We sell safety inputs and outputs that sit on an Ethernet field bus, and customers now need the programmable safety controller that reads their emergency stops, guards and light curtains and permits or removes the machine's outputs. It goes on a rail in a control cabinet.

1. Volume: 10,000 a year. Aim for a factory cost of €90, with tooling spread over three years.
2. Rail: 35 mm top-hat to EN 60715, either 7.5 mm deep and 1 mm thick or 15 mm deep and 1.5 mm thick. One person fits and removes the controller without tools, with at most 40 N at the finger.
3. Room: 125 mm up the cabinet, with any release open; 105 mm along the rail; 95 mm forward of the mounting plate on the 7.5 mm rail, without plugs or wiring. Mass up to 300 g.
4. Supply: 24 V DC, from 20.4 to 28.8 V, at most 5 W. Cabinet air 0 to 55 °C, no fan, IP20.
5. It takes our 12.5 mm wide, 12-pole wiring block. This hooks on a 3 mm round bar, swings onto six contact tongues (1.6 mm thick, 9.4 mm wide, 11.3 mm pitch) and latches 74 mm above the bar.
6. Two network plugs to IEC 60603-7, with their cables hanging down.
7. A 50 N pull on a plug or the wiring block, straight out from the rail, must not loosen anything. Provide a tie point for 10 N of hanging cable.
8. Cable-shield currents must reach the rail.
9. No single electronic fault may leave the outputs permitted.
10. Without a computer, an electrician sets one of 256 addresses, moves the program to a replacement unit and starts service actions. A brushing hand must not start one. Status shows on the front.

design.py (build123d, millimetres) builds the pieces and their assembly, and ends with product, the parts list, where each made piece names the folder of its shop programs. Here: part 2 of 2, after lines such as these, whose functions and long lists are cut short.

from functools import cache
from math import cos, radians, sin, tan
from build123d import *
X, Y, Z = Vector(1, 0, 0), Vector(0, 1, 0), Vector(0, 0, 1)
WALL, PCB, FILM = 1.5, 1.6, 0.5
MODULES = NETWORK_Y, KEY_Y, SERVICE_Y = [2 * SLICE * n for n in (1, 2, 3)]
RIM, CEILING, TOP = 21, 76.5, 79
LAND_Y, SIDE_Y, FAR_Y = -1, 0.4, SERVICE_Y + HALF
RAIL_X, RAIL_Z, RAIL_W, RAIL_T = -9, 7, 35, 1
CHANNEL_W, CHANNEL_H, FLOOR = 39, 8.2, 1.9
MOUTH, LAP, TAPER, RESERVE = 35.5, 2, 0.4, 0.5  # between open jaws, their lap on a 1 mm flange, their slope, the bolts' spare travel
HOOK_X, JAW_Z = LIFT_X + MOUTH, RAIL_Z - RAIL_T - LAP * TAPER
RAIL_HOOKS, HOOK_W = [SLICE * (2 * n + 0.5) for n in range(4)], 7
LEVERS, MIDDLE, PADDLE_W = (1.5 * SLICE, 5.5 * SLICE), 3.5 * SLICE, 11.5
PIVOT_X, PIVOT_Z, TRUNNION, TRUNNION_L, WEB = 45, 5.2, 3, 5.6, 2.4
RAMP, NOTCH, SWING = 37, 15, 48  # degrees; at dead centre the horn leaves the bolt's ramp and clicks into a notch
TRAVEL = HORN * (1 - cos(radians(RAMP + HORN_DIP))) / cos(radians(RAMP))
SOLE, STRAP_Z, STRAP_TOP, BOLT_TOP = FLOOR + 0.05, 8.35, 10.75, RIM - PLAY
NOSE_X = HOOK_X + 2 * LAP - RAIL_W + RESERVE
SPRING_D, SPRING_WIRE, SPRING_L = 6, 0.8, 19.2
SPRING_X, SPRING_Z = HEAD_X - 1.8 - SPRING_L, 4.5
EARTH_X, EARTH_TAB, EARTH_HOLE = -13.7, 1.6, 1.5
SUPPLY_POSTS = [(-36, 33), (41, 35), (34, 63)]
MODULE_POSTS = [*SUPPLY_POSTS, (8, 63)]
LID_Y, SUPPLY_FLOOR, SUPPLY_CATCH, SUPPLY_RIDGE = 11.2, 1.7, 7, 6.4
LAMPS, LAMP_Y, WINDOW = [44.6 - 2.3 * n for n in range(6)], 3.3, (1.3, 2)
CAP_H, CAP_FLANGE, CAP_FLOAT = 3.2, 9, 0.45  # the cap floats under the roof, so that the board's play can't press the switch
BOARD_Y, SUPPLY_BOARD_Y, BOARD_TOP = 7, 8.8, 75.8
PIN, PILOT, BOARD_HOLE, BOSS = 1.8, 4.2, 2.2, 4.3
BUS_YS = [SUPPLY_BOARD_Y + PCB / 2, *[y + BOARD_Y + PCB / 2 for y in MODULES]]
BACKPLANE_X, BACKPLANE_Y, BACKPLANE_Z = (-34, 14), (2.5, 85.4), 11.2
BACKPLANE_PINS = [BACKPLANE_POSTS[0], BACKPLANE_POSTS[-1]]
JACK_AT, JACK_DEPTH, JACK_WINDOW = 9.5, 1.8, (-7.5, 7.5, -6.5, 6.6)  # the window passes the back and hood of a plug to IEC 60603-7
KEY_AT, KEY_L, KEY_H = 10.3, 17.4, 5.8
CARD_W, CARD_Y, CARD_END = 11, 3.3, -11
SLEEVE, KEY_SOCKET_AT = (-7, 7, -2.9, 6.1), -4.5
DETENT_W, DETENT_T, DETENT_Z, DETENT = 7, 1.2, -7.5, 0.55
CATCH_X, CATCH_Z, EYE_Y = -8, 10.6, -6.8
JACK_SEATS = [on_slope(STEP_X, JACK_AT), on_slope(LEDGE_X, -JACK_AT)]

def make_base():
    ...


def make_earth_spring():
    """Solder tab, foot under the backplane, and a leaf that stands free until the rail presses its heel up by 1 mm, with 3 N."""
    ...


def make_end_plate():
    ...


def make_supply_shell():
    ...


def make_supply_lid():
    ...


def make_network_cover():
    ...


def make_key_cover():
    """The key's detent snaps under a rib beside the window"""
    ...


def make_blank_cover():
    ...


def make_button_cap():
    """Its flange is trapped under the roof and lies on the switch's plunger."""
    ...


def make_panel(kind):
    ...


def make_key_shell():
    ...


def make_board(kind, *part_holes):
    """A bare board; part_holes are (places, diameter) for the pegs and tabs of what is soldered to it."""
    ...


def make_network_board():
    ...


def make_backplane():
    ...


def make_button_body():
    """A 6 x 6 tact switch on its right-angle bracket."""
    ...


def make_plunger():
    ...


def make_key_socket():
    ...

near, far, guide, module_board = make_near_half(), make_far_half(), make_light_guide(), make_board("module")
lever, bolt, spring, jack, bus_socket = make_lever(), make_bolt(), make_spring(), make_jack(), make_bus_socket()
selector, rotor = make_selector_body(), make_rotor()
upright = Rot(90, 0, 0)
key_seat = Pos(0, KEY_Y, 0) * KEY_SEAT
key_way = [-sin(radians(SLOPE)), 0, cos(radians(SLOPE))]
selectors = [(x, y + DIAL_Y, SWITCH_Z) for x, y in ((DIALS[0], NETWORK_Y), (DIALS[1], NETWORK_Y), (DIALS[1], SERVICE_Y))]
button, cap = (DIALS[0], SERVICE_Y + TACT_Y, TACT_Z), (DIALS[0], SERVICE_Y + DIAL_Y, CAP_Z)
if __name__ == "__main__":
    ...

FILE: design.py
    assembly = Compound(children=[
        Pos(0, 0, 0) * make_base(),  # Base-1
        *[Pos(PIVOT_X, y, PIVOT_Z) * lever for y in LEVERS],  # Rail lever
        *[Pos(0, y, 0) * bolt for y in LEVERS],  # Rail bolt
        *[Pos(SPRING_X, y, SPRING_Z) * Rot(0, 90, 0) * spring for y in LEVERS],  # Bolt spring
        Pos(0, 0, BACKPLANE_Z) * make_backplane(),  # Backplane-1
        Pos(EARTH_X, MIDDLE, BACKPLANE_Z) * make_earth_spring(),  # Earth spring-1
        *[Pos(RAIL_X, y, BACKPLANE_Z + PCB) * bus_socket for y in BUS_YS],  # Bus socket
        Pos(0, 0, 0) * make_supply_shell(),  # Supply shell-1
        Pos(0, 0, 0) * make_supply_lid(),  # Supply lid-1
        Pos(0, SUPPLY_BOARD_Y + PCB, 0) * upright * make_board("supply"),  # Supply board-1
        *[Pos(0, y, 0) * near for y in MODULES],  # Near housing half
        *[Pos(0, y, 0) * far for y in MODULES],  # Far housing half
        Pos(0, NETWORK_Y + BOARD_Y + PCB, 0) * upright * make_network_board(),  # Network board-1
        Pos(0, KEY_Y + BOARD_Y + PCB, 0) * upright * module_board,  # Processor board A-1
        Pos(0, SERVICE_Y + BOARD_Y + PCB, 0) * upright * module_board,  # Processor board B-1
        *[Pos(0, NETWORK_Y, 0) * seat * Pos(0, 0, -JACK_DEPTH) * jack for seat in JACK_SEATS],  # Network socket
        *[Pos(at) * selector for at in selectors],  # Selector body
        *[Pos(at) * rotor for at in selectors],  # Selector rotor
        Pos(button) * make_button_body(),  # Button body-1
        Pos(button) * make_plunger(),  # Button plunger-1
        Pos(cap) * make_button_cap(),  # Button cap-1
        Pos(0, NETWORK_Y, 0) * make_network_cover(),  # Network cover-1
        Pos(0, KEY_Y, 0) * make_key_cover(),  # Key cover-1
        Pos(0, SERVICE_Y, 0) * make_blank_cover(),  # Blank cover-1
        *[Pos(0, y + LAMP_Y, TOP - FILM) * guide for y in (0, *MODULES)],  # Light guide
        Pos(0, 0, TOP - FILM) * make_panel("supply"),  # Supply panel-1
        Pos(0, NETWORK_Y, TOP - FILM) * make_panel("network"),  # Network panel-1
        Pos(0, KEY_Y, TOP - FILM) * make_panel("key"),  # Key panel-1
        Pos(0, SERVICE_Y, TOP - FILM) * make_panel("service"),  # Service panel-1
        key_seat * Pos(0, 0, KEY_SOCKET_AT) * make_key_socket(),  # Key socket-1
        key_seat * make_key_shell(),  # Key shell-1
        key_seat * Pos(0, CARD_Y, 0) * upright * make_board("key"),  # Key board-1
        Pos(0, 0, 0) * make_end_plate(),  # End plate-1
    ])

    def made(material, finish, *names):
        return {name: {"folder": name.lower().replace(" ", "_"), "material": material, "finish": finish} for name in names}

    def put(copies, way=Z, travel=30):
        return {"put": copies, "from": list(way), "travel": travel}

    def fits(places, under, over):
        return [{"at": at, "size": [under, over], "position": 0.25} for at in places]

    def faces(band, *places):
        return [{"at": at, "place": band} for at in places]

    def pinned(seam, posts, y, diameter, under, over):
        """A housing piece that seats on its seam and is set by its pins or their holes."""
        places = [[x + diameter / 2, y, z] for x, z in posts]
        return {"datums": [[15, seam, RIM + WALL / 2], *places[:2]], "features": fits(places, under, over)}

    def module(n, board, fitted):
        """A board with its soldered parts, laid on the far half's pilots and shut in by the near half."""
        trapped = [put(["Button cap-1"], -Y)] if MODULES[n - 1] == SERVICE_Y else []
        return [{"group": f"board {n}", "steps": [{"put": [board]}, *[put(unit, -Y) for unit in fitted]]},
                {"group": f"module {n}", "steps": [{"put": [f"Far housing half-{n}"]}, put([f"@board {n}"], -Y), *trapped, put([f"Near housing half-{n}"], -Y)]},
                put([f"@module {n}"], Z, 80)]

    fitted = {"Network board-1": [["Network socket-1"], ["Network socket-2"], ["Selector body-1", "Selector rotor-1"], ["Selector body-2", "Selector rotor-2"]],
              "Processor board A-1": [["Key socket-1"]],
              "Processor board B-1": [["Selector body-3", "Selector rotor-3"], ["Button body-1", "Button plunger-1"]]}
    covers = ["Network cover-1", "Key cover-1", "Blank cover-1"]
    panels = ["Supply panel-1", "Network panel-1", "Key panel-1", "Service panel-1"]
    shells = ["Supply shell-1", *[f"Far housing half-{n}" for n in (1, 2, 3)]]
    code_switch, tact_switch = "rotary code switch 10 x 10, 16 positions with detents, right angle, 24 V 0.1 A", "tact switch 6 x 6, right angle on a bracket, PTS645VL39, 12 V 50 mA"
    locks, pins = list(enumerate(LEVERS, 1)), [[x + PIN / 2, y, BACKPLANE_Z + 1] for x, y in BACKPLANE_PINS]

    product = {
        "name": "DIN rail safety controller",
        "yearly": 10000,
        "pieces": {
            **made("PC V0", "#f2cb30 plastic", "Base", "Supply shell", "Supply lid", "Near housing half", "Far housing half", "Network cover", "Key cover", "Blank cover"),
            **made("PC V0", "#ee6a24 plastic", "End plate", "Key shell"),
            **made("PA6-GF30", "#ee6a24 plastic", "Rail lever"),
            **made("acetal (POM)", "#ee6a24 plastic", "Rail bolt"),
            **made("PC", "#2e2c30 plastic", "Supply panel", "Network panel", "Key panel", "Service panel"),
            **made("PC", "clear", "Light guide"),
            **made("PC V0", "#6b6466 plastic", "Button cap"),
            **made("FR4", "green plastic", "Backplane", "Network board", "Processor board A", "Processor board B", "Key board"),
            **made("FR4", "#8f8a4e plastic", "Supply board"),
            **made("stainless steel 304", "stainless steel", "Bolt spring"),
            "Earth spring": {"folder": "earth_spring", "material": "phosphor bronze", "finish": "tin", "flexible": True},
            "Bus socket": {"bought": "card edge socket 2 x 6, 2.54 mm, upright, 3 A", "finish": "black plastic", "material": "PBT-GF30", "grams": 1.2},
            "Key socket": {"bought": "card edge socket 2 x 3, 2.54 mm, right angle, 1 A", "finish": "black plastic", "material": "PBT-GF30", "grams": 1.2},
            "Network socket": {"bought": "RJ45 socket 10/100 with transformers, shielded", "finish": "nickel", "material": "PBT-GF30", "grams": 5},
            "Selector body": {"bought": code_switch, "finish": "black plastic", "material": "PA6-GF30", "grams": 0.8},
            "Selector rotor": {"bought": code_switch, "finish": "#9aa3ad plastic", "material": "PA6-GF30", "grams": 0.1},
            "Button body": {"bought": tact_switch, "finish": "black plastic", "material": "PA6-GF30", "grams": 0.6},
            "Button plunger": {"bought": tact_switch, "finish": "black plastic", "material": "PA6-GF30", "grams": 0.1},
        },
        "bodies": {
            "frame": ["Base-1"],
            **{f"lever {n}": [f"Rail lever-{n}"] for n, _ in locks},
            **{f"bolt {n}": [f"Rail bolt-{n}"] for n, _ in locks},
            **{f"rotor {n}": [f"Selector rotor-{n}"] for n in (1, 2, 3)},
            "plunger": ["Button plunger-1"],
            "cap": ["Button cap-1"],
            "key": ["Key shell-1", "Key board-1"],
        },
        "joins": [
            ["Backplane-1", "Base-1", "snap"], ["End plate-1", "Base-1", "snap"], ["Supply lid-1", "Supply shell-1", "snap"],
            ["Earth spring-1", "Backplane-1", "solder"], ["Key board-1", "Key shell-1", "glue"],
            *[[f"Bus socket-{n}", "Backplane-1", "solder"] for n in (1, 2, 3, 4)],
            *[[unit[0], board, "solder"] for board, units in fitted.items() for unit in units],
            *[[f"Near housing half-{n}", f"Far housing half-{n}", "snap"] for n in (1, 2, 3)],
            *[[cover, f"{side} housing half-{n}", "snap"] for n, cover in enumerate(covers, 1) for side in ("Near", "Far")],
            *[[shell, "Base-1", "snap"] for shell in (*shells, *[f"Near housing half-{n}" for n in (1, 2, 3)])],
            *[[panel, shell, "glue"] for panel, shell in zip(panels, shells)],
            *[[panel, f"Near housing half-{n}", "glue"] for n, panel in enumerate(panels[1:], 1)],  # the panels are self-adhesive film
        ],
        "joints": [
            *[{"name": f"lever {n}", "type": "hinge", "on": "frame", "moves": f"lever {n}", "at": [PIVOT_X, y, PIVOT_Z], "axis": Y, "range": [0, SWING]} for n, y in locks],
            *[{"name": f"bolt {n}", "type": "slide", "on": "frame", "moves": f"bolt {n}", "at": [RAIL_X, y, STRAP_Z], "axis": -X, "range": [0, TRAVEL]} for n, y in locks],
            *[{"name": f"selector {n}", "type": "hinge", "on": "frame", "moves": f"rotor {n}", "at": at, "axis": Z, "holds_by": [f"Selector body-{n}", f"Selector rotor-{n}"]}
              for n, at in enumerate(selectors, 1)],
            {"name": "enter", "type": "slide", "on": "frame", "moves": "cap", "at": cap, "axis": -Z, "range": [-CAP_FLOAT, 0.3]},
            {"name": "contact", "type": "slide", "on": "frame", "moves": "plunger", "at": button, "axis": -Z, "range": [0, 0.3]},
            {"name": "key", "type": "slide", "on": "frame", "moves": "key", "at": key_seat.position, "axis": key_way, "range": [0, 16], "comes_out": True,
             "holds_by": ["Key socket-1", "Key board-1"]},
        ],
        "limbs": [{"name": "key detent", "of": "Key shell-1", "at": (key_seat * Pos(0, SLEEVE[2] + DETENT_T / 2, KEY_H - WALL)).position, "axis": Y.cross(Vector(key_way)), "range": [0, 4],
                   "box": [[-DETENT_W / 2 - 0.5, SLEEVE[2] - 1, DETENT_Z - 3], [DETENT_W / 2 + 0.5, SLEEVE[2] + 2, KEY_H - WALL - 0.1]]}],
        "followers": [
            *[{"joint": f"bolt {n}", "between": [f"Rail bolt-{n}", f"Rail lever-{n}"], "toward": -1} for n, _ in locks],
            {"joint": "contact", "between": ["Button plunger-1", "Button cap-1"], "toward": -1},
            {"joint": "key detent", "between": ["key detent", "Key cover-1"], "toward": -1},
        ],
        "stops": [
            *[{"joint": f"bolt {n}", "at": at, "between": [f"Rail bolt-{n}", "Base-1"]} for n, _ in locks for at in (0, TRAVEL)],
            *[{"joint": f"lever {n}", "at": SWING, "between": [f"Rail lever-{n}", f"Rail bolt-{n}"]} for n, _ in locks],
            {"joint": "key", "at": 0, "between": ["Key shell-1", "Key cover-1"]},
        ],
        "springs": [{"copy": f"Bolt spring-{n}", "from": ["frame", [SPRING_X, y, SPRING_Z]], "to": [f"bolt {n}", [SPRING_X + SPRING_L, y, SPRING_Z]]} for n, y in locks],
        "order": [
            {"put": ["Base-1"]},
            {"put": ["Rail lever-1", "Rail lever-2"], "path": [[0, 0, 2.5], [30, 0, 0]]},
            {"put": ["Rail bolt-1", "Rail bolt-2"], "path": [[-4.5, 0, 0], [0, 0, 30]]},
            {"group": "backplane", "steps": [{"put": ["Backplane-1"]}, put([f"Bus socket-{n}" for n in (1, 2, 3, 4)]), put(["Earth spring-1"], -Z)]},
            put(["@backplane"]),
            put(["Bolt spring-1", "Bolt spring-2"]),  # squeezed into their open bays once the backplane holds the bolts down
            {"group": "supply", "steps": [{"put": ["Supply shell-1"]}, put(["Supply board-1"], Y), put(["Supply lid-1"], Y)]},
            put(["@supply"]),
            *[step for n, (board, units) in enumerate(fitted.items(), 1) for step in module(n, board, units)],
            *[put([cover], Z, 40) for cover in covers],
            {"group": "key", "steps": [{"put": ["Key shell-1"]}, put(["Key board-1"], -Vector(key_way))]},
            put(["@key"], key_way),
            put([f"Light guide-{n}" for n in (1, 2, 3, 4)]), put(panels),
            {"put": ["End plate-1"], "path": [[0, 0, RIM - CATCH_Z + 0.1], [0, -10, 0]]},
        ],
        "show": [
            {"move": {"lever 1": SWING, "lever 2": SWING}, "seconds": 0.8}, {"move": {"lever 1": 0, "lever 2": 0}, "seconds": 0.5},
            {"move": {"key": 16}, "seconds": 0.9}, {"move": {"key": 0}, "seconds": 0.9},
            {"move": {"selector 1": 180, "selector 2": 45, "selector 3": 90}, "seconds": 1.2},
            {"move": {"enter": 0.3}, "seconds": 0.3}, {"move": {"enter": 0}, "seconds": 0.3}, {"light": True, "seconds": 1.3},
        ],
        "stands": False, "mounted": ["Base-1"],

        "tolerances": {
            "Base": {"datums": [[RAIL_X, LEVERS[0], RAIL_Z], *pins],
                     "features": [*fits(pins, -0.1, 0), *faces(0.1, [HOOK_X + 1, RAIL_HOOKS[1], JAW_Z + TAPER]), *faces(0.12, [25, LEVERS[0], FLOOR], [0, FAR_Y - WALL / 2, RIM])]},
            "Rail bolt": {"datums": [[22, 0, SOLE]], "features": faces(0.1, [NOSE_X - 1, 0, JAW_Z + TAPER], [30, 2, BOLT_TOP])},
            "Rail lever": {"datums": [[4, WEB / 2, 3], [TRUNNION / 2, 2, 0]], "features": fits([[TRUNNION / 2, 2, 0]], -0.1, 0)},
            "Near housing half": pinned(0, MODULE_POSTS, BOARD_Y - 0.5, BOARD_HOLE, 0, 0.1),
            "Far housing half": pinned(0, MODULE_POSTS, BOARD_Y + 1, PIN, -0.1, 0),
            "Supply shell": pinned(LID_Y, SUPPLY_POSTS, SUPPLY_BOARD_Y + 1, PIN, -0.1, 0),
            "Supply lid": pinned(LID_Y, SUPPLY_POSTS, LID_Y - 0.4, BOARD_HOLE, 0, 0.1),
        },
        "spec": {"volts": 24, "watts": 4.4, "ip": 20, "ambient": 55, "celsius": [0, 55], "use": "indoor, control cabinet", "grams": 250,
                 "work": [{"drive": "lever 1", "by": "finger", "out": "bolt 1", "travel": 5}], "loads": [{"joint": "lever 1", "newtons": 40}]},
    }
